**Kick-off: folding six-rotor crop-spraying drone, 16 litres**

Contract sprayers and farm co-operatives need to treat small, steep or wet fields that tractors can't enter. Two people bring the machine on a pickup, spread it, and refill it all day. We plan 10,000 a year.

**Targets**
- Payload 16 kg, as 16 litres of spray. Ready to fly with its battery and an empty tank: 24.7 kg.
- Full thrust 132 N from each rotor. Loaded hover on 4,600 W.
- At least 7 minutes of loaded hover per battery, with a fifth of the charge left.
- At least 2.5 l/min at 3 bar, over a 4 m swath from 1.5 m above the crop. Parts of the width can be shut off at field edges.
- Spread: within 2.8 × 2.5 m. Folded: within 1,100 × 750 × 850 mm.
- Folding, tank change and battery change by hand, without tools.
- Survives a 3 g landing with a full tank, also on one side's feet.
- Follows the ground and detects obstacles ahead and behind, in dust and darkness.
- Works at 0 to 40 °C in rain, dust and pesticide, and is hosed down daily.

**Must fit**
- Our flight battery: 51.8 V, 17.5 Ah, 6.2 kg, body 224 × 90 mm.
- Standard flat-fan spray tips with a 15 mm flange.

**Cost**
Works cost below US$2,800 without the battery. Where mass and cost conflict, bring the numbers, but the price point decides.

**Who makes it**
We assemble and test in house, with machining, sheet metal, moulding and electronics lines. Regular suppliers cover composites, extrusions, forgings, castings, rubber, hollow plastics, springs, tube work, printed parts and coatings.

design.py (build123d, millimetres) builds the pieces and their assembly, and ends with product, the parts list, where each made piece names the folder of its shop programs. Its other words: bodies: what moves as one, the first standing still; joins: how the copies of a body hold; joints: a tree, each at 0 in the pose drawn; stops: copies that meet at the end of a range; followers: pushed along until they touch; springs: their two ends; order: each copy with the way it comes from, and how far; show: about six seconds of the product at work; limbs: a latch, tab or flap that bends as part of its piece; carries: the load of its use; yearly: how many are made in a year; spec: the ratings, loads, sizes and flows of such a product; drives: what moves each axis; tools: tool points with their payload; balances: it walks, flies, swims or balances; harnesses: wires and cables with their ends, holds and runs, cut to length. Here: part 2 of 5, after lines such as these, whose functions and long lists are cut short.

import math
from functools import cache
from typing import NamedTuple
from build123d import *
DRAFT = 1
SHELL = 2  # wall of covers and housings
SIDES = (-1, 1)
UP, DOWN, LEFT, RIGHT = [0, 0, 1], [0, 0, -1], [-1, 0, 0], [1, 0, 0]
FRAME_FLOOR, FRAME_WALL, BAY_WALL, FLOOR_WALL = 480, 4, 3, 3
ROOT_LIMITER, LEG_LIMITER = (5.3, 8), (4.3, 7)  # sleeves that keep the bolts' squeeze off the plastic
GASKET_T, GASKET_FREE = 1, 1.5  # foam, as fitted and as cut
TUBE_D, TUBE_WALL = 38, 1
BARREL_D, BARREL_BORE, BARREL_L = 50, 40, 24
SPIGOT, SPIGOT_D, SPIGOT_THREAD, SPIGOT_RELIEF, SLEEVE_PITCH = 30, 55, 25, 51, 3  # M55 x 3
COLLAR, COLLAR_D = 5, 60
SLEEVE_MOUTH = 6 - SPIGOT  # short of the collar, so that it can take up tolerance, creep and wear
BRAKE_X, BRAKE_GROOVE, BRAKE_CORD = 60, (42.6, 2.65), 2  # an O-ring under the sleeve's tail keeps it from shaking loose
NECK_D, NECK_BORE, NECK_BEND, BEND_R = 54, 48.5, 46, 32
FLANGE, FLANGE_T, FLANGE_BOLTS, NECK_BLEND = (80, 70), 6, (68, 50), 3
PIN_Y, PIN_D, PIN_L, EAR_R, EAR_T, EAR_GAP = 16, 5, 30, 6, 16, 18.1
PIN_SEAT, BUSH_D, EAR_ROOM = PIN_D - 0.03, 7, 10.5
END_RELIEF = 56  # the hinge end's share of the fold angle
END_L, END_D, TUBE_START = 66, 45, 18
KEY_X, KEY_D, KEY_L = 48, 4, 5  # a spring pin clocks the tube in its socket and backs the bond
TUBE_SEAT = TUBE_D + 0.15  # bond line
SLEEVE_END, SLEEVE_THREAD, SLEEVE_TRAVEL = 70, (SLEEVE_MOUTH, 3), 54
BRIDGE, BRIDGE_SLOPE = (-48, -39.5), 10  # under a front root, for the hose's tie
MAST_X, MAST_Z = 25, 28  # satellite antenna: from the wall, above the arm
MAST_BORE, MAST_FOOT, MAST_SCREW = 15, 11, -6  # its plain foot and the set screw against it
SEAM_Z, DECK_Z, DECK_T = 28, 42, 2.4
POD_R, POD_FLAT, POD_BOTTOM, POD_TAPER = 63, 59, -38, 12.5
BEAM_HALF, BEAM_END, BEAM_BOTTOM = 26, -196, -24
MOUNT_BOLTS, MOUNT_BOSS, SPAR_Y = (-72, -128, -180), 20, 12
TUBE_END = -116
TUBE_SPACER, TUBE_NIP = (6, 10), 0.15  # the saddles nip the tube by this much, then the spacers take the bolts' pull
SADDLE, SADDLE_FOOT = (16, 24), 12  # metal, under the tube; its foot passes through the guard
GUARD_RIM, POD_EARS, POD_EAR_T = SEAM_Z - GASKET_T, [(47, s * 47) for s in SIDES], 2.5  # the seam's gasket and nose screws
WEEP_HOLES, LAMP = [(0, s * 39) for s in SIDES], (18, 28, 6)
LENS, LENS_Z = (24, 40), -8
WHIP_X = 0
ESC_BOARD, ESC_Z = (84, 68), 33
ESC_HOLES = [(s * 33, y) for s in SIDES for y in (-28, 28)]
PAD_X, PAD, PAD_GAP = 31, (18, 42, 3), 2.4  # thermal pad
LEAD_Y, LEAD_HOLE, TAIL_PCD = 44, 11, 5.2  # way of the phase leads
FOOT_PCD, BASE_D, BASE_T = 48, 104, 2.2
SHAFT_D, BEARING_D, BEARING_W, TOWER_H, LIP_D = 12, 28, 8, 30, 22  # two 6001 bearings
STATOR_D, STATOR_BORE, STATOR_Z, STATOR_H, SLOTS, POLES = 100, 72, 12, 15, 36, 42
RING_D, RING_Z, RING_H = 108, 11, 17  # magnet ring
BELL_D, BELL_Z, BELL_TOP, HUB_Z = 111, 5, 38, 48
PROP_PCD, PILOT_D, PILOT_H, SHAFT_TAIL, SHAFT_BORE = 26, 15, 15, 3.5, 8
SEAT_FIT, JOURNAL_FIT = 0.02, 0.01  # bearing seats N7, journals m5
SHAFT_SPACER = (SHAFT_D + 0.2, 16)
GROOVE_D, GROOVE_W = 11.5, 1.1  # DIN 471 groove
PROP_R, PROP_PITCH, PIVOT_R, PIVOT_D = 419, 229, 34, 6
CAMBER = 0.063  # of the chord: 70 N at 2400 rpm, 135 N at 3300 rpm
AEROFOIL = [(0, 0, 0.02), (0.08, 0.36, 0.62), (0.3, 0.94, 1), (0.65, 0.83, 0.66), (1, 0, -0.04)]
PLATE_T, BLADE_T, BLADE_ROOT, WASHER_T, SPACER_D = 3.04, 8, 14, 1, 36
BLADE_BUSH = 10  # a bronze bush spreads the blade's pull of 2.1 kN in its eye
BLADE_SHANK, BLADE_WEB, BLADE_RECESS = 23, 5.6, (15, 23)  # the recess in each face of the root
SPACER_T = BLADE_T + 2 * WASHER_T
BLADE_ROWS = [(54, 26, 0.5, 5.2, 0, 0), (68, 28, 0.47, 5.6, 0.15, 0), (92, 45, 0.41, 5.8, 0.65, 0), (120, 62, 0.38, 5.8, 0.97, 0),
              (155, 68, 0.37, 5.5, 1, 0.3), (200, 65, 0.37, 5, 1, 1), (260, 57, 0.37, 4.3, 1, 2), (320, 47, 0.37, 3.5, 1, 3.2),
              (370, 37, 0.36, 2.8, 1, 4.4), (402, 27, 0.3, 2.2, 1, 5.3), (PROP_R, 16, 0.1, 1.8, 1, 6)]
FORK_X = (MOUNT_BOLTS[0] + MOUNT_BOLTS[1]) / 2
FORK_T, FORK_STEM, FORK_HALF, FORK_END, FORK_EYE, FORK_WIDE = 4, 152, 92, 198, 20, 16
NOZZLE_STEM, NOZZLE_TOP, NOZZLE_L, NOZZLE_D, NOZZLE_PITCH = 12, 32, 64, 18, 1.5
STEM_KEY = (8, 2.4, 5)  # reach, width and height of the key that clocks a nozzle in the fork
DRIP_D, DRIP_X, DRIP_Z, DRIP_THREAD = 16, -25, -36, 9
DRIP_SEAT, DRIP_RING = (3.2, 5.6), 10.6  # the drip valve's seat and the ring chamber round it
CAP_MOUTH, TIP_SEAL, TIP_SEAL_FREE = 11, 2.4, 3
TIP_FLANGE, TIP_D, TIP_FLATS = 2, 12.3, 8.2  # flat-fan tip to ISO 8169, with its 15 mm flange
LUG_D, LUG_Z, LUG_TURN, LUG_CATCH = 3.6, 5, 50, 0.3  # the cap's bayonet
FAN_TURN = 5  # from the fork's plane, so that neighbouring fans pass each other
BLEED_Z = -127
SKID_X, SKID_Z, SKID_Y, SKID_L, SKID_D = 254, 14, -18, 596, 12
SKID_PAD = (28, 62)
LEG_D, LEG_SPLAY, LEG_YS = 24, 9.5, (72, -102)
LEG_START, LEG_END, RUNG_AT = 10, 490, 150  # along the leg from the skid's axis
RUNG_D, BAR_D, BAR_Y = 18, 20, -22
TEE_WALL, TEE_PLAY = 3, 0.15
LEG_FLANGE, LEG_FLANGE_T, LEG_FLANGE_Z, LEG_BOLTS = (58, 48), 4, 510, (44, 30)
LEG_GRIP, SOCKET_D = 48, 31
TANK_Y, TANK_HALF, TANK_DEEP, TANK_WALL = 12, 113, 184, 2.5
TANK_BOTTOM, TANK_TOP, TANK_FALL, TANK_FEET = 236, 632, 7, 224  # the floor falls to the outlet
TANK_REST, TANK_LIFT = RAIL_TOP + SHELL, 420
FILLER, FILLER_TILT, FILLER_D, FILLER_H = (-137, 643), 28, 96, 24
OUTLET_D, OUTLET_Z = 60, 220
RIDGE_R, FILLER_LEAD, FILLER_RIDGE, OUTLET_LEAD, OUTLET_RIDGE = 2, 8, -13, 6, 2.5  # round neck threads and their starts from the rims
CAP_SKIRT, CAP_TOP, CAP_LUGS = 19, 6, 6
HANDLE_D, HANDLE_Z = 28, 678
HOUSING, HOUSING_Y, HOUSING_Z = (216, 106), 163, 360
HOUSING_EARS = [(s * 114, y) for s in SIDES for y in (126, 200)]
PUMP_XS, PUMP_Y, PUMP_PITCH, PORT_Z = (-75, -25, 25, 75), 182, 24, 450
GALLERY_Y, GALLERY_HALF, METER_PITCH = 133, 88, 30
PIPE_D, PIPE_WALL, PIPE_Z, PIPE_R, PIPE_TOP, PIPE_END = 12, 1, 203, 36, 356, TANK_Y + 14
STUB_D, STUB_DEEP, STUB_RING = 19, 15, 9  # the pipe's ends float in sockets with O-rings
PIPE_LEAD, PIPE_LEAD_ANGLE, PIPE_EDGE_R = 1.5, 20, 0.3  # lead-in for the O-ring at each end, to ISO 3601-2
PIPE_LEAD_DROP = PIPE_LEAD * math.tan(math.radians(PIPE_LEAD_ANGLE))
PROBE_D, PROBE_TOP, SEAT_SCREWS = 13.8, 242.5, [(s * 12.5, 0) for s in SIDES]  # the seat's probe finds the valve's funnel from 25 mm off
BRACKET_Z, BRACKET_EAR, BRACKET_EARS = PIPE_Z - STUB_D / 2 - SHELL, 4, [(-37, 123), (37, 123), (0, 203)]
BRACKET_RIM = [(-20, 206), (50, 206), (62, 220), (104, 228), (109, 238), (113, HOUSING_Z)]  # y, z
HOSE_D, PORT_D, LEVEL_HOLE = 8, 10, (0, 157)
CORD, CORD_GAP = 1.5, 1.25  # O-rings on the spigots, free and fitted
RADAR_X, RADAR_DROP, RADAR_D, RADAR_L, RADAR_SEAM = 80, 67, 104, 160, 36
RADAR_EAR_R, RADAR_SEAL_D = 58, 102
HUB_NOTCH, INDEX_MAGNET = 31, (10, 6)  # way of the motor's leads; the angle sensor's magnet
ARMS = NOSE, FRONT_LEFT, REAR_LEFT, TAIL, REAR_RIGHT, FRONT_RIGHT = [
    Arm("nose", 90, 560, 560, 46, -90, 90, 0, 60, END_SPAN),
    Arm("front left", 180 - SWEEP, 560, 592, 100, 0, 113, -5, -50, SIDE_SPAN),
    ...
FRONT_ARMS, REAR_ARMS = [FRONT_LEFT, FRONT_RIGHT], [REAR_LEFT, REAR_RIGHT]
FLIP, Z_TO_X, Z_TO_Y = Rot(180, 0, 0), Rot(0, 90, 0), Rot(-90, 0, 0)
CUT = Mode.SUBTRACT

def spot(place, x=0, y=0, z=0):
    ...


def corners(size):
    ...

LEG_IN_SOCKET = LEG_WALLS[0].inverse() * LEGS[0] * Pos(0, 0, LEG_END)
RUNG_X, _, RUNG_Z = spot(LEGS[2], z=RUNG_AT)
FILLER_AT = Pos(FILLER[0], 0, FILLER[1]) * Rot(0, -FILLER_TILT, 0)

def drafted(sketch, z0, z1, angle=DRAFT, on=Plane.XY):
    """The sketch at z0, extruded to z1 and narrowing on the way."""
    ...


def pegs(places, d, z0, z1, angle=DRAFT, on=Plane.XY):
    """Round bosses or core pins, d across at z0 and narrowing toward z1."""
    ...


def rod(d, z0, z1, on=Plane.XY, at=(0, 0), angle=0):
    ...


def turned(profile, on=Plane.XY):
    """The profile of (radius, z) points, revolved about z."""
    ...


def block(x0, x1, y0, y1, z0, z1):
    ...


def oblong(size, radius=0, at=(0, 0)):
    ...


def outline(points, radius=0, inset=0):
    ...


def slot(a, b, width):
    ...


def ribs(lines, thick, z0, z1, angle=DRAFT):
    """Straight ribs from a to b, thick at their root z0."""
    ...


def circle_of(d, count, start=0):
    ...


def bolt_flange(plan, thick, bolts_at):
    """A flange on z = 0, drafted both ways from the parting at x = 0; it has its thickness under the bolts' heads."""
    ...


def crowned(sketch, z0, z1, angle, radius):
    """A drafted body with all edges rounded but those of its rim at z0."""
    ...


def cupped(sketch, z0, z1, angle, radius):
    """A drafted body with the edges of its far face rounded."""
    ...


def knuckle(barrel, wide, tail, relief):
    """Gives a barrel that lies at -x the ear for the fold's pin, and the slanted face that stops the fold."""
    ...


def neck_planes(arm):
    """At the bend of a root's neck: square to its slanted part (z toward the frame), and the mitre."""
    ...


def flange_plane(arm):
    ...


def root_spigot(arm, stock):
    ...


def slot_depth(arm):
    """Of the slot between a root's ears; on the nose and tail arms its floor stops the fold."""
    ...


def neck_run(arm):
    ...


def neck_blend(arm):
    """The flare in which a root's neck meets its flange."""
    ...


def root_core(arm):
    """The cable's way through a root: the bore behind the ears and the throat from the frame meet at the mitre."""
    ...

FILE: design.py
@cache
def root_casting(arm, stock=0):
    slant, flange = neck_planes(arm)[0], flange_plane(arm)
    with BuildPart() as root:
        if arm.side:
            start = slant.offset(neck_run(arm))
            with BuildLine() as spine:
                FilletPolyline(start.origin, slant.origin, (-SPIGOT - 1, 0, 0), radius=BEND_R)
            with BuildSketch(start):
                Circle(NECK_D / 2)
            sweep(path=spine.line)
            split(bisect_by=flange.offset(1), keep=Keep.TOP)
        else:
            add(rod(NECK_D, 2 - arm.root, -SPIGOT - 1, Plane.YZ))
        add(flange * bolt_flange(oblong(FLANGE, 7), FLANGE_T, FLANGE_BOLTS[0] / 2))
        add(neck_blend(arm))
        add(turned([(0, stock - SPIGOT), (COLLAR_D / 2, stock - SPIGOT), (COLLAR_D / 2, 2 - SPIGOT - COLLAR), (NECK_D / 2 - 1, -SPIGOT - COLLAR), (0, -SPIGOT - COLLAR)], Plane.YZ))
        if arm in FRONT_ARMS:
            bridge = Pos(BRIDGE[0], 0, BRIDGE[1]) * Rot(0, -BRIDGE_SLOPE, 0)
            add([bridge * half for s in SIDES for half in drafted(oblong((14, 14.6), 1.5, (0, 5.6)), 0, s * 2.5, 2, Plane.XZ)])
            add([bridge * half for s in SIDES for half in drafted(oblong((6, 2), 0.8, (0.5, 2.7)), s * 2.6, 0, 2, Plane.XZ)], mode=CUT)
            add(rod(26, -12, MAST_Z, at=(MAST_X - arm.root, 0), angle=2))
            add(rod(14, MAST_Z, -12, at=(MAST_X - arm.root, 0), angle=1.5), mode=CUT)
        add(root_spigot(arm, stock))
        add(root_core(arm), mode=CUT)
        add([Rot(arm.roll, 0, 0) * gap for gap in drafted(oblong((26, EAR_GAP - 2), at=(PIN_Y, 0)), EAR_R, 3 - slot_depth(arm), 2, Plane.YZ)], mode=CUT)
    return root.part


def arm_root(arm):
    with BuildPart() as root:
        add(root_casting(arm))
        add([Rot(arm.roll, 0, 0) * cut for cut in (rod(PIN_SEAT, -26, 26, at=(0, PIN_Y)), block(-slot_depth(arm), 10, 0, 30, -EAR_GAP / 2, EAR_GAP / 2))], mode=CUT)
        add(pegs(corners(FLANGE_BOLTS), ROOT_LIMITER[0], 0, FLANGE_T + 1, 0, flange_plane(arm)), mode=CUT)
        if arm in FRONT_ARMS:
            add([rod(MAST_BORE, MAST_Z, 0, at=(MAST_X - arm.root, 0)), rod(4, 0, 15, Plane.XZ, (MAST_X - arm.root, MAST_Z + MAST_SCREW))], mode=CUT)
    return root.part


def make_centre_root():
    return arm_root(NOSE)


def make_front_left_root():
    return arm_root(FRONT_LEFT)


def make_front_right_root():
    return arm_root(FRONT_RIGHT)


def make_rear_left_root():
    return arm_root(REAR_LEFT)


def make_rear_right_root():
    return arm_root(REAR_RIGHT)


@cache
def hinge_end_casting():
    r = BARREL_D / 2
    with BuildPart() as barrel:
        add(turned([(BARREL_BORE / 2, 0), (r - 0.8, 0), (r, -0.8), (r, -BARREL_L - 0.2), (END_D / 2, -BARREL_L - 0.5), (END_D / 2, -END_L - 0.15), (TUBE_SEAT / 2 - 0.3, -END_L - 0.5),
                    (TUBE_SEAT / 2 - 1.2, -TUBE_START), (16.5, -TUBE_START), (16.7, 3 - TUBE_START), (BARREL_BORE / 2 - 0.6, 4 - TUBE_START)], Plane.YZ))
    with BuildPart() as end:
        mirror(knuckle(barrel.part, EAR_T, TUBE_START, END_RELIEF), about=Plane.YZ)
        with BuildSketch(Plane.XY.offset(EAR_T / 2), Plane.XY.offset(-EAR_T / 2 - r)):  # room for the root's ears
            Polygon((-1, PIN_Y - 7.6), (EAR_ROOM, PIN_Y - 7.2), (EAR_ROOM, r + 1), (-1, r + 1), align=None)
        extrude(amount=r, mode=CUT)
        for top, deep in ((BARREL_BORE / 2 - 0.5, TUBE_START - 4.5), (r, 5)):  # parts the ear into two lugs, one for each bush
            add(drafted(outline([(7, -2.8), (top, -2.8), (top, 2.8), (7, 2.8)]), -EAR_R, deep, 1.5, Plane.YZ), mode=CUT)
    return end.part


def make_hinge_end():
    r = TUBE_SEAT / 2
    with BuildPart() as end:
        add(hinge_end_casting())
        add(turned([(0, TUBE_START), (r, TUBE_START), (r, END_L - 0.6), (r + 0.6, END_L), (30, END_L), (30, END_L + 1), (0, END_L + 1)], Plane.YZ), mode=CUT)
        for d, start, wide in ((END_D, BARREL_L, 1), (BRAKE_GROOVE[0], BRAKE_X - BRAKE_GROOVE[1] / 2, BRAKE_GROOVE[1])):  # shoulder and groove
            add(Plane.YZ.offset(start) * ring(d, BARREL_D + 2, wide), mode=CUT)
        add([rod(BUSH_D, -EAR_T, EAR_T, at=(0, PIN_Y)), rod(KEY_D, 0, END_D, at=(KEY_X, 0))], mode=CUT)
    return end.part


def lock_sleeve_moulding():
    r, minor, barrel, tail = SPIGOT_D / 2 + 3.2, SPIGOT_D / 2 - SLEEVE_PITCH / 2, BARREL_D / 2 + 0.15, END_D / 2 + 0.2
    mouth, step = SLEEVE_MOUTH, SLEEVE_THREAD[1] + 5
    with BuildPart() as sleeve:
        add(turned([(0, mouth), (r + 0.4, mouth), (r, step - 3), (barrel + 3.6, step + 3), (barrel + 3.3, BARREL_L + 3), (tail + 2.9, BARREL_L + 9), (tail + 2.4, SLEEVE_END - 1),
                    (tail + 1.6, SLEEVE_END), (0, SLEEVE_END)]))
        add(pegs(circle_of(2 * r + 0.4, 18), 3.2, mouth, step - 4, 1))  # grip ribs
        add(turned([(0, SLEEVE_END), (tail + 0.42, SLEEVE_END), (tail, BARREL_L + 1.5), (tail + 0.6, BARREL_L), (barrel, BARREL_L), (barrel + 0.15, step + 1), (minor - 0.15, step),
                    (minor + 0.15, mouth + 1.5), (minor + 1.65, mouth), (0, mouth)]), mode=CUT)
    return sleeve.part


def make_lock_sleeve():
    with BuildPart() as sleeve:
        add(lock_sleeve_moulding())
        add(rod(SPIGOT_D, *SLEEVE_THREAD), mode=CUT)
    return sleeve.part


def key_holes(arm):
    """A tube has a hole for the pin of the left arm and one for that of the right."""
    return [each.mount.inverse() * each.key for each in (FRONT_ARMS if arm in FRONT_ARMS else REAR_ARMS if arm.side else [arm])]


def arm_tube(arm):
    with BuildPart() as tube:
        with BuildSketch(Plane.YZ.offset(TUBE_START - arm.reach)):
            Circle(TUBE_D / 2)
            Circle(TUBE_D / 2 - TUBE_WALL, mode=CUT)
        extrude(amount=arm.reach - TUBE_START + TUBE_END)
        add(pegs([(x, 0) for x in MOUNT_BOLTS[1:]], TUBE_SPACER[1] + 0.1, -TUBE_D, TUBE_D, 0), mode=CUT)
        add([place * rod(KEY_D, 0, TUBE_D) for place in key_holes(arm)], mode=CUT)
    return tube.part


def make_centre_tube():
    return arm_tube(NOSE)


def make_front_tube():
    return arm_tube(FRONT_LEFT)


def make_rear_tube():
    return arm_tube(REAR_LEFT)


def make_tube_spacer():
    return ring(*TUBE_SPACER, 2 * MOUNT_BOSS - TUBE_NIP)


def make_guard_spacer():
    return ring(*TUBE_SPACER, MOUNT_BOSS - BEAM_BOTTOM)


def make_tube_saddle():
    floor = BEAM_BOTTOM + SHELL
    with BuildPart() as saddle:
        add(drafted(oblong(SADDLE, 2), floor, -13, 2))
        add(rod(SADDLE_FOOT, floor, BEAM_BOTTOM, angle=2))
        add([rod(TUBE_D, -SADDLE[0], SADDLE[0], Plane.YZ), rod(TUBE_SPACER[1] + 0.4, -MOUNT_BOSS, -13, angle=-3), rod(5.4, BEAM_BOTTOM, -MOUNT_BOSS, angle=-3)], mode=CUT)
    return saddle.part


# ---------------------------------------------------------------- motor mount, motor and propeller

SADDLES = [x + s * (SADDLE[0] / 2 + 1.4) for x in MOUNT_BOLTS[1:] for s in SIDES]


def pod_plan(inset=0):
    with BuildSketch(mode=Mode.PRIVATE) as plan:
        Circle(POD_R - inset)
        split(bisect_by=Plane.YZ.offset(POD_FLAT - inset), keep=Keep.BOTTOM)
        fillet(plan.vertices(), 26 - inset)
    return plan.sketch


def mount_spars():
    """Two deep ribs that carry the thrust from under the motor to the saddles."""
    side = [(MOUNT_BOLTS[2], DECK_Z + 1), (-116, DECK_Z + 1), (-113, DECK_Z - 5), (-60.5, DECK_Z - 5), (-57, DECK_Z - 1), (-23, DECK_Z - 1), (-26, ESC_Z + 1.5),
            (-43, ESC_Z + 1.5), (-56, 26), (-110, 21.5), (MOUNT_BOLTS[1] - 6, 21.5), (MOUNT_BOLTS[2], 34)]
    with BuildPart() as spars:
        add(ribs([((MOUNT_BOLTS[2] - 1, s * SPAR_Y), (-20, s * SPAR_Y)) for s in SIDES], 3.4, DECK_Z + 1, 18, 1.2))
        extrude(Plane.XZ * outline(side), amount=BEAM_HALF, both=True, mode=Mode.INTERSECT)
    return spars.part


@cache
def motor_mount_casting():
    under = DECK_Z - DECK_T
    with BuildPart() as mount:
        add(cupped(pod_plan(), SEAM_Z, DECK_Z, 8, 3))
        for inset, mode in ((0, Mode.ADD), (SHELL, CUT)):
            for start, top, narrow in ((-30, DECK_Z - 4, 0.6), (-112, DECK_Z + 2, 0)):  # the beam and its hump
                plan = oblong((start - BEAM_END - 2 * (inset + narrow), 2 * (BEAM_HALF - inset - narrow)), at=((start + BEAM_END) / 2, 0))
                add(crowned(plan, SEAM_Z, top - inset, 10, 6 - inset), mode=mode)
        add([lug for x, y in POD_EARS for lug in drafted(slot((x, y), (0.92 * x, 0.92 * y), 8), SEAM_Z, SEAM_Z + POD_EAR_T, 3)])
        add([cupped(pod_plan(SHELL), SEAM_Z, under, 8, 1.5), *pegs(POD_EARS, 3.5, SEAM_Z + POD_EAR_T, SEAM_Z, 3)], mode=CUT)
        add(block(BEAM_END, BEAM_END + 1, -19, 19, SEAM_Z, SEAM_Z + 1.8))  # gate pad
        add([mount_spars(), *ribs([((-115, s * SPAR_Y), (-59.5, s * SPAR_Y)) for s in SIDES], 3, DECK_Z - 5, DECK_Z - 1, 5)])
        add(ribs([((x, -19), (x, 19)) for x in MOUNT_BOLTS[1:]], 5, DECK_Z + 0.5, 8, 1.2))  # saddles
        add(pegs([(MOUNT_BOLTS[0], 0)], 10.5, DECK_Z - 6, MOUNT_BOSS, 1.5) + pegs([(x, 0) for x in MOUNT_BOLTS[1:]], 11, DECK_Z, MOUNT_BOSS, 1.5))
        add([rod(TUBE_D, BEAM_END, TUBE_END + 2, Plane.YZ), *pegs([(x, 0) for x in MOUNT_BOLTS[1:]], 12, MOUNT_BOSS, 12, -3)], mode=CUT)
        add(pegs([(x, 0) for x in MOUNT_BOLTS], 4, MOUNT_BOSS, MOUNT_BOSS + 12, 2) + pegs([(x, 0) for x in MOUNT_BOLTS[1:]], 6.5, DECK_Z + 2, DECK_Z - 4, 3), mode=CUT)
        add(pegs(ESC_HOLES, 6.4, under + 1, ESC_Z, 2))
        add(drafted(oblong((PAD[0] + 1, PAD[1] + 1), 2, (PAD_X, 0)), under + 1, ESC_Z + PAD_GAP, 5))
        add(pegs([(0, 0)], LIP_D, under, DECK_Z, 3) + pegs([(0, LEAD_Y)], LEAD_HOLE + 0.4, under, DECK_Z, 3) + pegs(circle_of(FOOT_PCD, 4, 45), 4.7, under, DECK_Z, 3), mode=CUT)
    return mount.part


def drilled(places, d, z0, depth, full, way=-1, on=Plane.XY):
    """Blind tapped holes: the thread to depth, the tap drill's full width to full, then its point."""
    r = TAP_DRILL[d] / 2
    profile = [(0, 0), (d / 2, 0), (d / 2, depth), (r, depth), (r, full), (0, full + 0.6 * r)]
    return [on.location * Pos(x, y, z0) * turned([(u, way * v) for u, v in profile]) for x, y in places]


TAP_DRILL = {3: 2.5, 4: 3.3, 5: 4.2}


def make_motor_mount():
    with BuildPart() as mount:
        add(motor_mount_casting())
        add(drilled([(x, 0) for x in MOUNT_BOLTS], 5, MOUNT_BOSS, 13.3, 14.8, 1), mode=CUT)
        add(drilled(ESC_HOLES, 3, ESC_Z, 5.5, 6.7, 1), mode=CUT)
    return mount.part


def guard_body(inset):
    plan = oblong((-30 - BEAM_END - 2 * inset, 2 * (BEAM_HALF - inset)), at=((BEAM_END - 30) / 2, 0))
    return [cupped(pod_plan(inset), SEAM_Z, POD_BOTTOM + inset, POD_TAPER, 7 - inset), crowned(plan, SEAM_Z, BEAM_BOTTOM + inset, DRAFT, 6 - inset)]


def make_motor_guard():
    floor = BEAM_BOTTOM + SHELL
    with BuildPart() as guard:
        add(guard_body(0))
        split(bisect_by=Plane.XY.offset(GUARD_RIM), keep=Keep.BOTTOM)
        add(ribs([((x, y), (0.88 * x, 0.88 * y)) for x, y in POD_EARS], 3, GUARD_RIM, GUARD_RIM - 8))
        add(pegs(POD_EARS, 6.4, GUARD_RIM, GUARD_RIM - 8.5) + pegs(POD_EARS, 6.4, GUARD_RIM, SEAM_Z, 3))
        add(guard_body(SHELL) + pegs(POD_EARS, 2.4, SEAM_Z, SEAM_Z - 8, 0.5), mode=CUT)
        add(ribs([((x, -24), (x, 24)) for x in SADDLES], 2, floor + 2, -2, 0.6) + ribs([((x, -22.8), (x, 22.8)) for x in SADDLES], 2.2, floor - 0.2, floor + 2.1, 0.6))
        add([rod(TUBE_D, BEAM_END + 4, TUBE_END + 2, Plane.YZ), rod(TUBE_D + 0.5, BEAM_END - 1, BEAM_END + 4, Plane.YZ)], mode=CUT)
        add(rod(TUBE_SPACER[1] + 3.6, floor - 1, floor + 8, at=(MOUNT_BOLTS[0], 0), angle=DRAFT))
        add(rod(TUBE_SPACER[1] + 0.4, floor + 8, BEAM_BOTTOM, at=(MOUNT_BOLTS[0], 0), angle=0.6), mode=CUT)
        add(pegs([(x, 0) for x in MOUNT_BOLTS[1:]], SADDLE_FOOT + 0.2, BEAM_BOTTOM, floor, 0), mode=CUT)
        add(rod(8.2, POD_BOTTOM, POD_BOTTOM + SHELL, at=(WHIP_X, 0)), mode=CUT)  # drain, or the radio whip
        add(pegs(WEEP_HOLES, 3, POD_BOTTOM, POD_BOTTOM + SHELL, 0), mode=CUT)
        extrude(Plane.YZ.offset(POD_FLAT - 20) * oblong(LENS, 4, (0, LENS_Z)), amount=30, mode=CUT)
    return guard.part


def make_pod_gasket():
    with BuildPart() as gasket:
        with BuildSketch():
            for inset, mode in ((0, Mode.ADD), (2 * SHELL, CUT)):
                add([pod_plan(inset), oblong((-BEAM_END - 2 * inset, 2 * (BEAM_HALF - inset)), 6 - inset, (BEAM_END / 2, 0))], mode=mode)
        extrude(amount=GASKET_FREE)
    return gasket.part


def make_lamp_lens():
    with BuildPart() as lens:
        add(drafted(oblong((LENS[0] + 5, LENS[1] + 5), 6), 0, 1.5, 3))
        add(drafted(oblong((LENS[0] - 0.2, LENS[1] - 0.2), 4), 0, -1.5, 2))
    return lens.part


@cache
def motor_base_casting():
    seat, top = STATOR_BORE / 2, TOWER_H + 2
    with BuildPart() as base:
        add(turned([(BEARING_D / 2 - 0.3, -0.4), (BASE_D / 2 + 0.3, -0.4), (BASE_D / 2 + 0.2, BASE_T), (seat + 2.2, BASE_T), (seat + 1.9, STATOR_Z + 0.4), (seat + 0.7, STATOR_Z + 0.4),
                    (seat + 0.3, STATOR_Z + STATOR_H), (seat - 1.4, STATOR_Z + STATOR_H), (seat - 2.2, BASE_T), (17, BASE_T), (16, top), (LIP_D / 2, top), (LIP_D / 2 + 0.2, TOWER_H - 0.4),
                    (BEARING_D / 2 - 0.9, TOWER_H - 0.4)]))
        add(ribs(list(zip(circle_of(31, 4, 45), circle_of(71, 4, 45))), 2.4, BASE_T - 1, 12, 2))
        add(pegs(circle_of(FOOT_PCD, 4, 45), 9, BASE_T - 1, 13, 2))
        add(pegs([(0, LEAD_Y)], LEAD_HOLE, -0.4, BASE_T, 3), mode=CUT)
        add([notch for a, b in zip(circle_of(86, 6), circle_of(110, 6)) for notch in drafted(slot(a, b, 8), BASE_T, -0.4, 3)], mode=CUT)  # drains, open to the rim
    return base.part


def make_motor_base():
    seat, bore, top = STATOR_BORE / 2 - 0.02, (BEARING_D - SEAT_FIT) / 2, STATOR_Z + STATOR_H
    with BuildPart() as base:
        add(motor_base_casting())
        add(turned([(0, -1), (60, -1), (60, 5), (BASE_D / 2, 5), (BASE_D / 2, 0), (bore + 0.5, 0), (bore, 0.5), (bore, TOWER_H), (0, TOWER_H)]), mode=CUT)
        add(turned([(seat, STATOR_Z), (45, STATOR_Z), (45, top), (seat - 0.5, top), (seat, top - 0.5)]), mode=CUT)
        add(drilled(circle_of(FOOT_PCD, 4, 45), 4, 0, 8.5, 10.5, 1), mode=CUT)
    return base.part


@cache
def motor_bell_casting():
    r, seat = BELL_D / 2, RING_D / 2
    with BuildPart() as bell:
        add(turned([(5.2, HUB_Z + 0.4), (10, HUB_Z + 0.4), (10.4, BELL_TOP), (r - 10, BELL_TOP), (r - 2.5, BELL_TOP - 1), (r - 0.4, BELL_TOP - 3.5), (r + 0.2, BELL_Z), (seat - 0.3, BELL_Z),
                    (seat - 0.9, BELL_TOP - 4.5), (seat - 2.5, BELL_TOP - 2.9), (r - 10, BELL_TOP - SHELL), (9.5, BELL_TOP - SHELL), (8.3, TOWER_H - 0.4), (5.7, TOWER_H - 0.4)]))
        add([lobe for place in circle_of(PROP_PCD, 4, 45) for lobe in drafted(slot((0.88 * place[0], 0.88 * place[1]), place, 9.6), BELL_TOP - 1, HUB_Z + 0.4, 2)])
        add(ribs(list(zip(circle_of(38, 12), circle_of(102, 12))), 1.8, BELL_TOP - 1.5, BELL_TOP - 5, 3))  # fan vanes
        add(pegs(circle_of(84, 12, 15), 6, BELL_TOP - SHELL, BELL_TOP, 3), mode=CUT)  # vents
    return bell.part


def make_motor_bell():
    seat, bore = RING_D / 2 + 0.02, SHAFT_D / 2
    with BuildPart() as bell:
        add(motor_bell_casting())
        add(turned([(0, 0), (seat + 0.4, 0), (seat + 0.4, BELL_Z), (seat, BELL_Z + 0.4), (seat, RING_Z + RING_H), (12, RING_Z + RING_H), (12, TOWER_H), (bore, TOWER_H),
                    (bore, HUB_Z - 0.5), (bore + 0.5, HUB_Z), (20, HUB_Z), (20, HUB_Z + 1), (0, HUB_Z + 1)]), mode=CUT)
        add(pegs(circle_of(PROP_PCD, 4, 45), 4, HUB_Z, BELL_TOP - SHELL, 0), mode=CUT)
    return bell.part


def shaft_profile():
    """Radius and z from the tail to the head, without the circlip's groove."""
    r, tight, head = (SHAFT_D + JOURNAL_FIT) / 2, SHAFT_D / 2 + 0.02, PILOT_D / 2
    return [(r - 0.5, -SHAFT_TAIL), (r, 0.5 - SHAFT_TAIL), (r, TOWER_H + 1), (tight, TOWER_H + 2), (tight, HUB_Z), (head, HUB_Z), (head, HUB_Z + PILOT_H)]


def make_motor_shaft():
    with BuildPart() as shaft:
        add(turned([(0, HUB_Z + SHAFT_BORE / 2 * math.tan(math.radians(20))), (SHAFT_BORE / 2, HUB_Z), (SHAFT_BORE / 2, -SHAFT_TAIL), *shaft_profile(), (0, HUB_Z + PILOT_H)]))
        add(turned([(GROOVE_D / 2, -GROOVE_W), (7, -GROOVE_W), (7, 0), (GROOVE_D / 2, 0)]), mode=CUT)
    return shaft.part


def ring(bore, d, high):
    with BuildPart() as part:
        with BuildSketch():
            Circle(d / 2)
            Circle(bore / 2, mode=CUT)
        extrude(amount=high)
    return part.part


def make_bearing_spacer():
    return ring(24, BEARING_D - 0.1, TOWER_H - 2 * BEARING_W)


def make_shaft_spacer():
    """It backs the upper bearing's inner ring while the shaft is pressed in against the lower one."""
    return ring(*SHAFT_SPACER, TOWER_H - 2 * BEARING_W)


def clamp_corners():
    """x, y and corner radius round a blade clamp plate."""
    return [(0, 21, 30), (-46, 11, 10), (-46, -11, 10), (0, -21, 30), (46, -11, 10), (46, 11, 10)]


def make_blade_clamp():
    with BuildPart() as plate:
        with BuildSketch() as plan:
            Polygon(*[(x, y) for x, y, _ in clamp_corners()], align=None)
            for x, y, radius in clamp_corners():
                fillet(plan.vertices().sort_by_distance((x, y, 0))[0], radius)
            Circle(PILOT_D / 2 + 0.05, mode=CUT)
            with PolarLocations(PROP_PCD / 2, 4, 45):
                Circle(4.3 / 2, mode=CUT)
            with PolarLocations(PIVOT_R, 2):
                Circle(PIVOT_D / 2 + 0.05, mode=CUT)
        extrude(amount=PLATE_T)
    return plate.part


def make_hub_spacer():
    with BuildPart() as spacer:  # its rim stops the folded blades
        add(rod(SPACER_D, 0, SPACER_T, angle=DRAFT))
        add(pegs([(0, 0)], PILOT_D + 1, 0, SPACER_T, 2) + pegs(circle_of(PROP_PCD, 8), 5, 0, SPACER_T, 2), mode=CUT)
    return spacer.part


def blade_stations():
    """For each row: a plane across the blade with x along the chord from the leading edge, the chord, the camber and the thickness."""
    stations = []
    for radius, chord, ahead, thick, share, rise in BLADE_ROWS:
        angle = share * math.atan(PROP_PITCH / (2 * math.pi * radius))
        back = Vector(0, -math.cos(angle), -math.sin(angle))
        stations.append((Plane(Vector(radius - PIVOT_R, 0, rise) - back * ahead * chord, x_dir=back, z_dir=(-1, 0, 0)), chord, share * CAMBER * chord, thick))
    return stations


def blade_curve(chord, camber, thick, side):
    """A section's back (side 1), face (-1) or mean line (0); both edges keep a land of about 1 mm."""
    points = [(u * chord, arch * camber + side * (1 + v * (thick - 1)) / 2) for u, arch, v in AEROFOIL]
    return Edge.make_spline(points, parameters=[0, 0.16, 0.38, 0.69, 1])


@cache
def make_ccw_blade():
    with BuildPart() as blade:
        for plane, *section in blade_stations():
            with BuildSketch(plane):
                with BuildLine():
                    lower, upper = (blade_curve(*section, side) for side in SIDES)
                    add([upper, lower])
                    Line(lower @ 0, upper @ 0)
                    Line(lower @ 1, upper @ 1)
                make_face()
        loft()
        with BuildSketch():
            Circle(BLADE_ROOT)
            Rectangle(BLADE_SHANK, 2 * BLADE_ROOT, align=(Align.MIN, Align.CENTER))
            Circle(BLADE_BUSH / 2, mode=CUT)
        extrude(amount=BLADE_T / 2, both=True)
        with BuildSketch(mode=Mode.PRIVATE) as recess:  # leaves a web between the eye's hub and rim
            Circle(BLADE_RECESS[1] / 2)
            Rectangle(BLADE_SHANK, BLADE_RECESS[1], align=(Align.MIN, Align.CENTER))
            Circle(BLADE_RECESS[0] / 2, mode=CUT)
        for s in SIDES:
            extrude(Plane.XY.offset(s * BLADE_WEB / 2) * recess.sketch, amount=s * BLADE_T, mode=CUT)
    return blade.part


def make_cw_blade():
    with BuildPart() as blade:
        mirror(make_ccw_blade(), about=Plane.XZ)
    return blade.part


# ---------------------------------------------------------------- forks and nozzles

FORK_HOLES = [(x - FORK_X, 0) for x in MOUNT_BOLTS[:2]]


def make_nozzle_fork():
    elbow = FORK_EYE - FORK_END
    right = [(19.5, -2), (13, -26), (10, 10 - FORK_STEM), (FORK_HALF - 5, elbow - 2.5), (FORK_HALF - 5, elbow - 18), (0, -10 - FORK_STEM)]
    side = right + [(-x, z) for x, z in right[-2::-1]]
    with BuildSketch() as pockets:
        add(outline(side, inset=2.4))
        add(oblong((2 * FORK_HALF - 19, 2 * FORK_END), at=(0, -FORK_END)), mode=Mode.INTERSECT)
        add([oblong((50, 2), at=(0, z)) for z in (-30, -62, -94)] + [oblong((30, 2), at=(0, BLEED_Z)), oblong((12, 12), at=(0, BLEED_Z))], mode=CUT)
        add([oblong((2, 60), at=(s * x, -FORK_STEM - 15)) for s in SIDES for x in (22, 52)], mode=CUT)
    with BuildPart() as fork:
        add([half for s in SIDES for half in drafted(outline(side), 0, s * FORK_WIDE / 2, 2, Plane.XZ)])
        add([half for s in SIDES for half in drafted(pockets.sketch, s * FORK_WIDE / 2, s * 1.2, on=Plane.XZ)], mode=CUT)
        add(FLIP * bolt_flange(slot(*FORK_HOLES, 22).rotate(Axis.Z, 90), FORK_T, 0).rotate(Axis.Z, 90))
        add(pegs([(s * FORK_HALF, 0) for s in SIDES], 20, -FORK_END, elbow, 0))
        add(pegs([(s * FORK_HALF, 0) for s in SIDES], NOZZLE_STEM + 0.6, -FORK_END, elbow, 0.6), mode=CUT)
        add([notch for s in SIDES for notch in drafted(oblong((6, STEM_KEY[1] + 0.3), at=(s * FORK_HALF + STEM_KEY[0] - 2.7, 0)), -FORK_END, STEM_KEY[2] + 0.5 - FORK_END)], mode=CUT)
        add(pegs(FORK_HOLES, ROOT_LIMITER[1], 0, -FORK_T, 0), mode=CUT)
        add(rod(5, -FORK_WIDE / 2, 5, Plane.XZ, (0, BLEED_Z), 0.5), mode=CUT)
    return fork.part


def nozzle_cores():
    """The inlet, the branch and the outlet. Liquid gets from inlet to outlet only by lifting the drip valve's diaphragm off its seat."""
    branch = Plane.YZ.shift_origin((0, 0, DRIP_Z))
    chamber = turned([(DRIP_SEAT[1] / 2, DRIP_X), (DRIP_RING / 2, DRIP_X), (DRIP_RING / 2 - 0.25, -1), (DRIP_SEAT[1] / 2 + 0.25, -1)], branch)
    with BuildPart() as side:
        add([rod(DRIP_D, DRIP_X, -9, branch), *drafted(oblong((4.6, 5), at=(0, 4)), -10, 0, on=branch)])  # the ring's top runs on into the inlet
        add(chamber, mode=Mode.INTERSECT)
        add(rod(DRIP_SEAT[0], DRIP_X, -2, branch, angle=0.6))
    return [rod(6.8, NOZZLE_TOP, DRIP_Z + 3.4, angle=0.6), side.part, rod(9.6, -NOZZLE_L, DRIP_Z + 1, angle=0.6)]


def make_nozzle_body():
    r, stem, side = NOZZLE_D / 2, NOZZLE_STEM / 2, DRIP_D / 2
    with BuildPart() as body:  # M12 x 1.5 above, a bayonet below, M16 x 1.5 at the side
        add(turned([(0, NOZZLE_TOP), (stem - 0.6, NOZZLE_TOP), (stem, NOZZLE_TOP - 0.6), (stem, 0), (r + 0.5, 0), (r + 0.5, -2.5), (r - 1.5, -4), (r - 1.5, 12.5 - NOZZLE_L),
                    (r, 11 - NOZZLE_L), (r, 0.6 - NOZZLE_L), (r - 0.6, -NOZZLE_L), (0, -NOZZLE_L)]))
        add(turned([(0, 0), (6.6, 0), (6.6, DRIP_X + DRIP_THREAD + 1.4), (side, DRIP_X + DRIP_THREAD), (side, DRIP_X + 0.6), (side - 0.6, DRIP_X), (0, DRIP_X)], Plane.YZ.shift_origin((0, 0, DRIP_Z))))
        for s in SIDES:
            add(drafted(oblong((4, STEM_KEY[2] + 1), at=(STEM_KEY[0] - 2, STEM_KEY[2] / 2 - 0.5)), 0, s * STEM_KEY[1] / 2, on=Plane.XZ))
            add(rod(LUG_D, 0, s * (r + 2.2), Plane.XZ, (0, LUG_Z - NOZZLE_L)))
        add(nozzle_cores(), mode=CUT)
    return body.part


def bayonet_window():
    """Along y through one side of the cap. The lug comes down at its +x end and rests at the other, behind a catch."""
    half, top = (NOZZLE_D / 2 + 2.2) * math.sin(math.radians(LUG_TURN / 2)) + LUG_D / 2, LUG_Z + LUG_D / 2
    side = outline([(-half, top - LUG_D - 0.6), (half, top - LUG_D - 0.6), (half, top), (1.5, top), (-2.2, top - LUG_CATCH), (-3, top), (-half, top)])
    with BuildPart() as window:
        extrude(Plane.XZ.offset(-5) * side, amount=-30)
    return window.part


def make_nozzle_cap():
    r, seat = NOZZLE_D / 2, -TIP_SEAL - TIP_FLANGE
    with BuildSketch() as opening:  # its flats set the fan's direction
        Circle(TIP_D / 2 + 0.2)
        Rectangle(2 * r, TIP_FLATS + 0.2, rotation=FAN_TURN + LUG_TURN / 2, mode=Mode.INTERSECT)
    with BuildPart() as cap:
        add(turned([(0, CAP_MOUTH), (r + 3.9, CAP_MOUTH), (r + 3.7, 0), (r + 2, -3), (r + 1.9, seat - 1), (r + 1, seat - SHELL), (0, seat - SHELL)]))
        add(pegs([place for start in (-30, 0, 30) for place in circle_of(2 * r + 7, 2, start)], 4, CAP_MOUTH, 0.5, 2))  # grip ribs
        add(turned([(0, CAP_MOUTH), (r + 0.7, CAP_MOUTH), (r + 0.25, CAP_MOUTH - 0.5), (r + 0.1, -0.8), (r - 0.8, -0.8), (r - 1.2, seat), (0, seat)]), mode=CUT)
        extrude(Plane.XY.offset(seat) * opening.sketch, amount=-SHELL, mode=CUT)
        for turn in (0, 180):
            add(Rot(0, 0, turn) * bayonet_window(), mode=CUT)
            add(Rot(0, 0, turn - LUG_TURN / 2) * drafted(oblong((LUG_D + 0.6, 5), at=(0, r + 0.1)), CAP_MOUTH, LUG_Z - LUG_D / 2 - 0.6)[0], mode=CUT)
    return cap.part


# ---------------------------------------------------------------- landing gear

def plain_tube(d, wall, z0, z1, across_x=(), across_y=()):
    with BuildPart() as tube:
        add(Pos(0, 0, z0) * ring(d - 2 * wall, d, z1 - z0))
        for plane, heights in ((Plane.YZ, across_x), (Plane.XZ, across_y)):
            for z in heights:
                add(rod(4.2, -d, d, plane, (0, z)), mode=CUT)
    return tube.part


class Tee(NamedTuple):
    """A tube runs through along y, and another ends in a socket along z."""
    run_d: float
    run_l: float
    branch_d: float
    start: float
    end: float
    bolt: tuple  # y and z of the cross bolt
    grip: float


FOOT_TEE = Tee(SKID_D, 48, LEG_D, LEG_START, 44, (0, 30), 33)
RUNG_TEE = Tee(LEG_D, 36, RUNG_D, 15, 42, (0, 0), 33)
BAR_TEE = Tee(RUNG_D, 42, BAR_D, 12, 44, (0, 31), 29)
RUNG_HALF = (LEG_YS[0] - LEG_YS[1]) / 2 - RUNG_TEE.start
BAR_HALF = RUNG_X - BAR_TEE.start
LEG_BOLT = LEG_END - 34
RADAR_BOLT = 20
# diameter, wall, from, to, holes along x, holes along y
LEG = (LEG_D, 1, LEG_START, LEG_END, (FOOT_TEE.bolt[1], RUNG_AT), (LEG_BOLT,))
RUNG = (RUNG_D, 1, -RUNG_HALF, RUNG_HALF, (), ())
CROSS_BAR = (BAR_D, 1, -BAR_HALF, BAR_HALF, [s * (RUNG_X - BAR_TEE.bolt[1]) for s in SIDES], (RADAR_X - RADAR_BOLT,))
SKID = (SKID_D, 1.5, -SKID_L / 2, SKID_L / 2, (), ())


def make_leg():
    return plain_tube(*LEG)


def make_rung():
    return plain_tube(*RUNG)


def make_cross_bar():
    return plain_tube(*CROSS_BAR)


def make_skid():
    return plain_tube(*SKID)


def tee_socket(size):
    seat = size.branch_d / 2 + TEE_PLAY / 2
    return turned([(0, 1), (min(size.branch_d, size.run_d) / 2 - 2, 1), (seat - 1, size.start), (seat, size.start), (seat + 0.3, size.end), (0, size.end)])


def tee(size):
    r, run = size.branch_d / 2 + TEE_WALL, size.run_d / 2 + TEE_WALL
    with BuildPart() as part:
        add(rod(2 * run, -size.run_l / 2, size.run_l / 2, Plane.XZ))
        add(turned([(0, 0), (min(r, run) - 2, 0), (r, size.start - 1), (r, size.end), (0, size.end)]))
        add([rod(10, 0, s * size.grip / 2, Plane.YZ, size.bolt, DRAFT) for s in SIDES])
        add(tee_socket(size), mode=CUT)
        bore, mouth = size.run_d / 2 + TEE_PLAY / 2, size.run_l / 2
        add(turned([(0, -mouth), (bore + 0.25, -mouth), (bore, 0), (bore + 0.25, mouth), (0, mouth)], Plane.XZ), mode=CUT)
        add(rod(4.3, -20, 20, Plane.YZ, size.bolt), mode=CUT)
    return part.part


def make_foot_tee():
    return tee(FOOT_TEE)


def make_rung_tee():
    return tee(RUNG_TEE)

def make_bar_tee():
    return tee(BAR_TEE)


def leg_socket_casting():
    """About the leg's upper end, z up the leg."""
    wall = LEG_IN_SOCKET.inverse()
    x, _, z = spot(LEG_IN_SOCKET)
    with BuildPart() as socket:
        add(wall * Plane.YZ.location * bolt_flange(oblong(LEG_FLANGE, 6), LEG_FLANGE_T, LEG_BOLTS[0] / 2))
        add(turned([(0, 4), (SOCKET_D / 2 - 3, 3), (SOCKET_D / 2, 0), (SOCKET_D / 2, -LEG_GRIP), (0, -LEG_GRIP)]))
        web = outline([(2, 22), (6, 22), (x + 10, z + 2), (x, -23), (2, -23)])
        add([wall * half for s in SIDES for half in drafted(web, 0, s * 2, 3, Plane.XZ)])
        gussets = [oblong((x, 3.6), at=(x / 2 + 2, high)) for high in (z - 3, -21.5)]
        add([wall * half for gusset in gussets for s in SIDES for half in drafted(gusset, 0, s * 13, 2, Plane.XZ)])
        add([rod(10, 0, s * 16.5, Plane.XZ, (0, LEG_BOLT - LEG_END), 2) for s in SIDES])
        add(rod(LEG_D - 0.4, -LEG_GRIP, -0.4, angle=DRAFT), mode=CUT)
    return socket.part


def make_leg_socket():
    with BuildPart() as socket:
        add(leg_socket_casting())
        add([rod(LEG_D + 0.1, -LEG_GRIP, 0), rod(4.2, -20, 20, Plane.XZ, (0, LEG_BOLT - LEG_END))], mode=CUT)
        add([LEG_IN_SOCKET.inverse() * hole for hole in pegs(corners(LEG_BOLTS), 4.5, 0, LEG_FLANGE_T + 0.5, 0, Plane.YZ)], mode=CUT)
    return socket.part


def make_skid_pad():
    r, length = SKID_PAD[0] / 2, SKID_PAD[1]
    with BuildPart() as pad:  # z = 0 is the skid's end
        add(rod(2 * r, 7 - length, 7))
        fillet(pad.edges().filter_by(GeomType.CIRCLE), 7)
        add(rod(SKID_D - 0.3, 7 - length, 0), mode=CUT)
    return pad.part


# ---------------------------------------------------------------- tank and spray system

def slab(points, deep, radius, corner=0):
    """A body of the tank: a side outline, drafted both ways from the parting plane and rounded all over."""
    half = (cupped if corner else crowned)(outline(points, corner), 0, deep / 2, DRAFT, radius)
    return [Plane.XZ.location * half, Plane.XZ.location * half.mirror(Plane.XY)]


def neck_thread(d, lead, start, quarters, play=0):
    """A round ridge on a neck, quarter turn by quarter turn."""
    with BuildPart(mode=Mode.PRIVATE) as ridge:
        with BuildLine() as path:
            Helix(lead, lead / 4, d / 2 - 0.2)
        with BuildSketch(Plane((d / 2 - 0.2, 0, 0), x_dir=LEFT, z_dir=(0, 1, 0))):
            Circle(RIDGE_R + play)
        sweep(path=path.line, is_frenet=True)
    return [Pos(0, 0, start + k * lead / 4) * Rot(0, 0, 90 * k) * ridge.part for k in quarters]


def thread_tip(d, lead, start, quarter, onward):
    """Beyond this quarter the ridge runs out to a point in the neck."""
    with BuildPart(mode=Mode.PRIVATE) as tip:
        for turn, sunk, r in ((0, 0.2, RIDGE_R), (18 * onward, 0.6, 0.3)):
            with BuildSketch(Plane(Pos(0, 0, lead * turn / 360) * Rot(0, 0, turn) * Plane((d / 2 - sunk, 0, 0), x_dir=LEFT, z_dir=(0, 1, 0)).location)):
                Circle(r)
        loft()
    return Pos(0, 0, start + quarter * lead / 4) * Rot(0, 0, 90 * quarter) * tip.part


def tank_body(inset):
    """The tank's outside, or with its wall as inset the room in it."""
    def side(points):
        return [(v.X, v.Y) for v in outline(points, inset=inset).faces()[0].outer_wire().order_edges() for v in [v @ 0]]

    low, high = (spot(FILLER_AT, x=s * 64) for s in SIDES)
    sump, ridge = OUTLET_D / 2 + 6, (FILLER_D - 3.25 * inset, FILLER_LEAD, FILLER_H + FILLER_RIDGE)
    barrel = [(1 - TANK_HALF, TANK_BOTTOM + TANK_FALL), (-sump, TANK_BOTTOM), (sump, TANK_BOTTOM), (TANK_HALF - 1, TANK_BOTTOM + TANK_FALL), (TANK_HALF, TANK_TOP), (-TANK_HALF, TANK_TOP)]
    spout = [(-40, TANK_REST), (-40, 610), (high[0], high[2]), (low[0], low[2]), (low[0], TANK_REST + 16), (-135, TANK_REST)]
    shoulder = [(60, TANK_REST), (139, TANK_REST), (139, 585), (109, TANK_TOP - 6), (60, TANK_TOP - 6)]
    groove = slot((0, 312), (0, 500), 26 + 2 * inset / math.cos(math.radians(25)))
    with BuildPart() as handle:
        with BuildLine() as grip:
            FilletPolyline((-78, 0, 625), (-66, 0, HANDLE_Z), (77, 0, HANDLE_Z), (95, 0, 605), radius=24)
        with BuildSketch(Plane(grip.wire() @ 0, x_dir=(0, 1, 0), z_dir=grip.wire() % 0)):
            Circle(HANDLE_D / 2 - inset)
        sweep(path=grip.wire())
    lobes = [solid(*slab(side(spout), 122 - 2 * inset, 10 - inset)), solid(*slab(side(shoulder), 112 - 2 * inset, 10 - inset)), handle.part,
             rod(FILLER_D - 2 * inset, -8, FILLER_H + inset, Plane(FILLER_AT)), rod(OUTLET_D - 2 * inset, OUTLET_Z - inset, TANK_BOTTOM + 8)]
    with BuildPart() as body:
        add(slab(side(barrel), TANK_DEEP - 2 * inset, 19 - inset, 23 - inset))
        add(Plane.XZ * cupped(groove, TANK_DEEP / 2 + 2, TANK_DEEP / 2 - 9 - inset, 25, 3 + inset), mode=CUT)
        for lobe in lobes:
            add(lobe)
            fillet(body.edges(Select.NEW), 2 + inset)
        add([FILLER_AT * part for part in (*neck_thread(*ridge, range(-3, 5)), thread_tip(*ridge, -3, -1), thread_tip(*ridge, 5, 1))])  # two turns
        add(neck_thread(OUTLET_D - 3.25 * inset, OUTLET_LEAD, OUTLET_Z + OUTLET_RIDGE, range(4)))
        if not inset:  # the feet are pinched solid in the seam, so that nothing stays in them
            foot = [(74, TANK_FEET), (106, TANK_FEET), (110, TANK_BOTTOM + 24), (64, TANK_BOTTOM + 8)]
            add([half for s in SIDES for t in SIDES for half in drafted(outline([(s * x, z) for x, z in foot[::s]]), 0, t * 0.6 * TANK_WALL, 3, Plane.XZ)])
    return body.part


def make_tank():
    with BuildPart() as tank:
        add(tank_body(0))
        add(tank_body(TANK_WALL), mode=CUT)
    return tank.part


def cap_lugs(window=False):
    """The cap's thread in short lugs, pointed and sloped like the neck's ridge, or the windows through which the mould forms them"""
    middle, made = FILLER_D / 2 + 1.5, []
    slope = Rot(math.degrees(math.atan(FILLER_LEAD / (2 * math.pi * middle))), 0, 0)
    with BuildPart() as lug:
        if window:
            add(drafted(oblong((2.36, 14), at=(middle, 0)), -1, CAP_SKIRT + CAP_TOP, -DRAFT))
            split(bisect_by=Plane(slope), keep=Keep.TOP)
        else:
            side = outline([(-7, 0), (-3, -1.4), (3, -1.4), (7, 0), (3, 1.4), (-3, 1.4)])
            extrude(slope * Plane.YZ.offset(middle - 1.2).location * side, amount=3)
    for k in range(CAP_LUGS):
        share = (k + 0.5) / CAP_LUGS
        made.append(Rot(0, 0, 360 * share) * Pos(0, 0, FILLER_RIDGE + share * FILLER_LEAD - RIDGE_R - 1.4) * lug.part)
    return made


def make_tank_cap():
    r = FILLER_D / 2 + RIDGE_R + 0.2
    with BuildPart() as cap:  # z = 0 is the filler's rim
        add(turned([(6.1, 3), (41, 3), (41.5, 1.2), (FILLER_D / 2 - 5, 1.2), (FILLER_D / 2 - 5, 3), (r, 3), (r + 0.35, 0.8 - CAP_SKIRT), (r + 1, -CAP_SKIRT), (r + 3.55, -CAP_SKIRT),
                    (r + 3.1, CAP_TOP - 1), (r + 2.1, CAP_TOP), (6, CAP_TOP)]))
        add(pegs(circle_of(2 * r + 6.4, 18), 3.6, -CAP_SKIRT, 2, 1.5))  # grip ribs
        add(cap_lugs(window=True), mode=CUT)
        add(cap_lugs())
        add(ribs(list(zip(circle_of(30, 4), circle_of(90, 4))), 3.4, 5, 10, 3))
    return cap.part


def make_pump_housing():
    floor = HOUSING_Z + SHELL
    front = HOUSING_Y + HOUSING[1] / 2
    with BuildPart() as housing:
        add(cupped(oblong(HOUSING, 12, (0, HOUSING_Y)), FRAME_FLOOR, HOUSING_Z, DRAFT, 5))
        for x, y in HOUSING_EARS:
            extrude(Plane.XY.offset(FRAME_FLOOR) * slot((x, y), (0.9 * x, y), 12), amount=-3)
        add(cupped(oblong((HOUSING[0] - 2 * SHELL, HOUSING[1] - 2 * SHELL), 12 - SHELL, (0, HOUSING_Y)), FRAME_FLOOR, floor, DRAFT, 5 - SHELL), mode=CUT)
        with BuildSketch(Plane.XZ.offset(-front - 1)):  # notches for the pumps' outlets
            for x in PUMP_XS:
                add(outline([(x - 8, FRAME_FLOOR + 10), (x - 7, PORT_Z - 7), (x + 7, PORT_Z - 7), (x + 8, FRAME_FLOOR + 10)], 6))
        extrude(amount=6, mode=CUT)
        add(pegs(BRACKET_EARS, 7.6, floor - 1, floor + 10))
        add(ribs([((x, y), (x, HOUSING_Y + math.copysign(HOUSING[1] / 2 - 3, y - HOUSING_Y))) for x, y in BRACKET_EARS], 2, floor - 0.1, floor + 9.5))
        add(pegs(HOUSING_SCREWS, 4.5, HOUSING_Z, floor, 0) + pegs(BRACKET_EARS, 2.9, HOUSING_Z, floor + 8, 0.5), mode=CUT)
        add([rod(d, HOUSING_Z, floor, at=place) for place, d in (((0, GALLERY_Y), STUB_D + 1), (LEVEL_HOLE, 14))], mode=CUT)
        add(pegs(HOUSING_EARS, 3.9, FRAME_FLOOR, FRAME_FLOOR - 3, 0), mode=CUT)
    return housing.part


HOUSING_SCREWS = [(x + s * PUMP_PITCH / 2, PUMP_Y) for x in PUMP_XS for s in SIDES] + [(s * METER_PITCH / 2, GALLERY_Y) for s in SIDES]


def make_manifold():
    port = [(0, 0), (3.8, 0), (4.1, -14), (PORT_D / 2, -14), (PORT_D / 2, -22.4), (PORT_D / 2 + 0.6, -24), (0, -24)]
    with BuildPart() as manifold:
        add(rod(17, -GALLERY_HALF, GALLERY_HALF, Plane.YZ))
        add(pegs([(x, 0) for x in PUMP_XS], 14.5, 0, -24, 0, Plane.XZ))
        add(rod(15.5, 0, -24, angle=DRAFT))
        add(turned([(0, -GALLERY_HALF), (6, -GALLERY_HALF), (6, 6 - GALLERY_HALF), (5.2, 0), (6, GALLERY_HALF - 6), (6, GALLERY_HALF), (0, GALLERY_HALF)], Plane.YZ), mode=CUT)
        add([turned(port), *[turned(port, Plane.XZ.shift_origin((x, 0, 0))) for x in PUMP_XS]], mode=CUT)
    return manifold.part


def make_suction_pipe():
    with BuildPart() as pipe:
        with BuildLine() as run:
            FilletPolyline((0, GALLERY_Y, PIPE_TOP), (0, GALLERY_Y, PIPE_Z), (0, PIPE_END, PIPE_Z), radius=PIPE_R)
        with BuildSketch(Plane((0, GALLERY_Y, PIPE_TOP))):
            Circle(PIPE_D / 2)
            Circle(PIPE_D / 2 - PIPE_WALL, mode=CUT)
        sweep(path=run.line)
        for tip in pipe.faces().filter_by(GeomType.PLANE):
            chamfer(tip.outer_wire().edges(), PIPE_LEAD_DROP, PIPE_LEAD, reference=tip)
        fillet(pipe.faces().filter_by(GeomType.CONE).edges().filter_by(GeomType.CIRCLE), PIPE_EDGE_R)
    return pipe.part


def make_seat_bracket():
    """A scoop under the pump housing; its toe carries the tank's seat, so that no load goes through the pipe."""
    with BuildPart() as bracket:
        for inset, mode in ((0, Mode.ADD), (SHELL, CUT)):
            for z, half, rear, front in ((BRACKET_Z + inset, 20, -2, 146), (HOUSING_Z, 29, -8, 195)):
                with BuildSketch(Plane.XY.offset(z)):
                    add(oblong((2 * (half - inset), front - rear - 2 * inset), 7 - inset, (0, (front + rear) / 2)))
            loft(mode=mode)
            if not inset:
                add([lug for x, y in BRACKET_EARS for lug in drafted(slot((x, y), (x / 2, min(y, 185)), 14), HOUSING_Z, HOUSING_Z - BRACKET_EAR)])
        extrude(Plane.YZ * outline([*BRACKET_RIM, (BRACKET_RIM[0][0], HOUSING_Z)]), amount=60, both=True, mode=CUT)
        add(pegs(BRACKET_EARS, 3.9, HOUSING_Z - BRACKET_EAR, HOUSING_Z) + pegs([(x, TANK_Y + y) for x, y in SEAT_SCREWS], 3.2, BRACKET_Z, BRACKET_Z + SHELL, 0), mode=CUT)
        add(rod(6, BRACKET_Z, BRACKET_Z + SHELL, at=(0, 55)), mode=CUT)  # drain
    return bracket.part


SEAT_STOP, SEAT_MOUTH = TANK_Y - PIPE_END + 0.5, TANK_Y - PIPE_END - STUB_DEEP


def seat_socket():
    bore = PIPE_D / 2 + 0.12
    return turned([(0, -1), (2.9, -1), (3.3, SEAT_STOP), (bore, SEAT_STOP), (bore + 0.13, SEAT_MOUTH + 1.5), (bore + 0.7, SEAT_MOUTH), (0, SEAT_MOUTH)], Plane.XZ)


def tank_seat_moulding():
    top, r, stub, bore = PROBE_TOP - PIPE_Z, PROBE_D / 2, STUB_D / 2, PIPE_D / 2 + 0.12
    with BuildPart() as seat:  # about the point where the pipe's and the outlet's axes cross; the probe seals 4 mm above and below its place
        add(turned([(0, -stub), (r + 0.3, -stub), (r + 0.5, 0), (r + 0.05, top - 12), (r - 0.05, top - 3), (4.8, top), (0, top)]))
        add(turned([(0, 0), (6.6, 0), (6.6, SEAT_STOP + 6), (stub, SEAT_STOP - 1), (stub, SEAT_MOUTH + 0.3), (bore, SEAT_MOUTH), (0, SEAT_MOUTH)], Plane.XZ))
        add(pegs(SEAT_SCREWS, 7, 0, -stub) + ribs([SEAT_SCREWS], 3, 0, -stub))
        add([rod(8, top, -5, angle=0.6), *ribs([((-r - 1, 0), (r + 1, 0))], 3, top, top - 3), *pegs(SEAT_SCREWS, 2.4, -stub, -1, 0.5)], mode=CUT)  # the slotted nose lifts the valve
        add(seat_socket(), mode=CUT)
    return seat.part


def make_tank_seat():
    with BuildPart() as seat:
        add(tank_seat_moulding())
        add(ring_groove(PIPE_D + 2 * CORD_GAP, TANK_Y - PIPE_END - STUB_RING, Plane.XZ), mode=CUT)
    return seat.part


# ---------------------------------------------------------------- radar

RADAR_EARS = circle_of(2 * RADAR_EAR_R, 4, 45)
INDEX_Z = RADAR_L - SHELL - INDEX_MAGNET[1]


def radar_flange():
    with BuildSketch(mode=Mode.PRIVATE) as plan:
        Circle(RADAR_D / 2 + 2)
        add([slot((x, y), (0.85 * x, 0.85 * y), 9) for x, y in RADAR_EARS])
    return plan.sketch
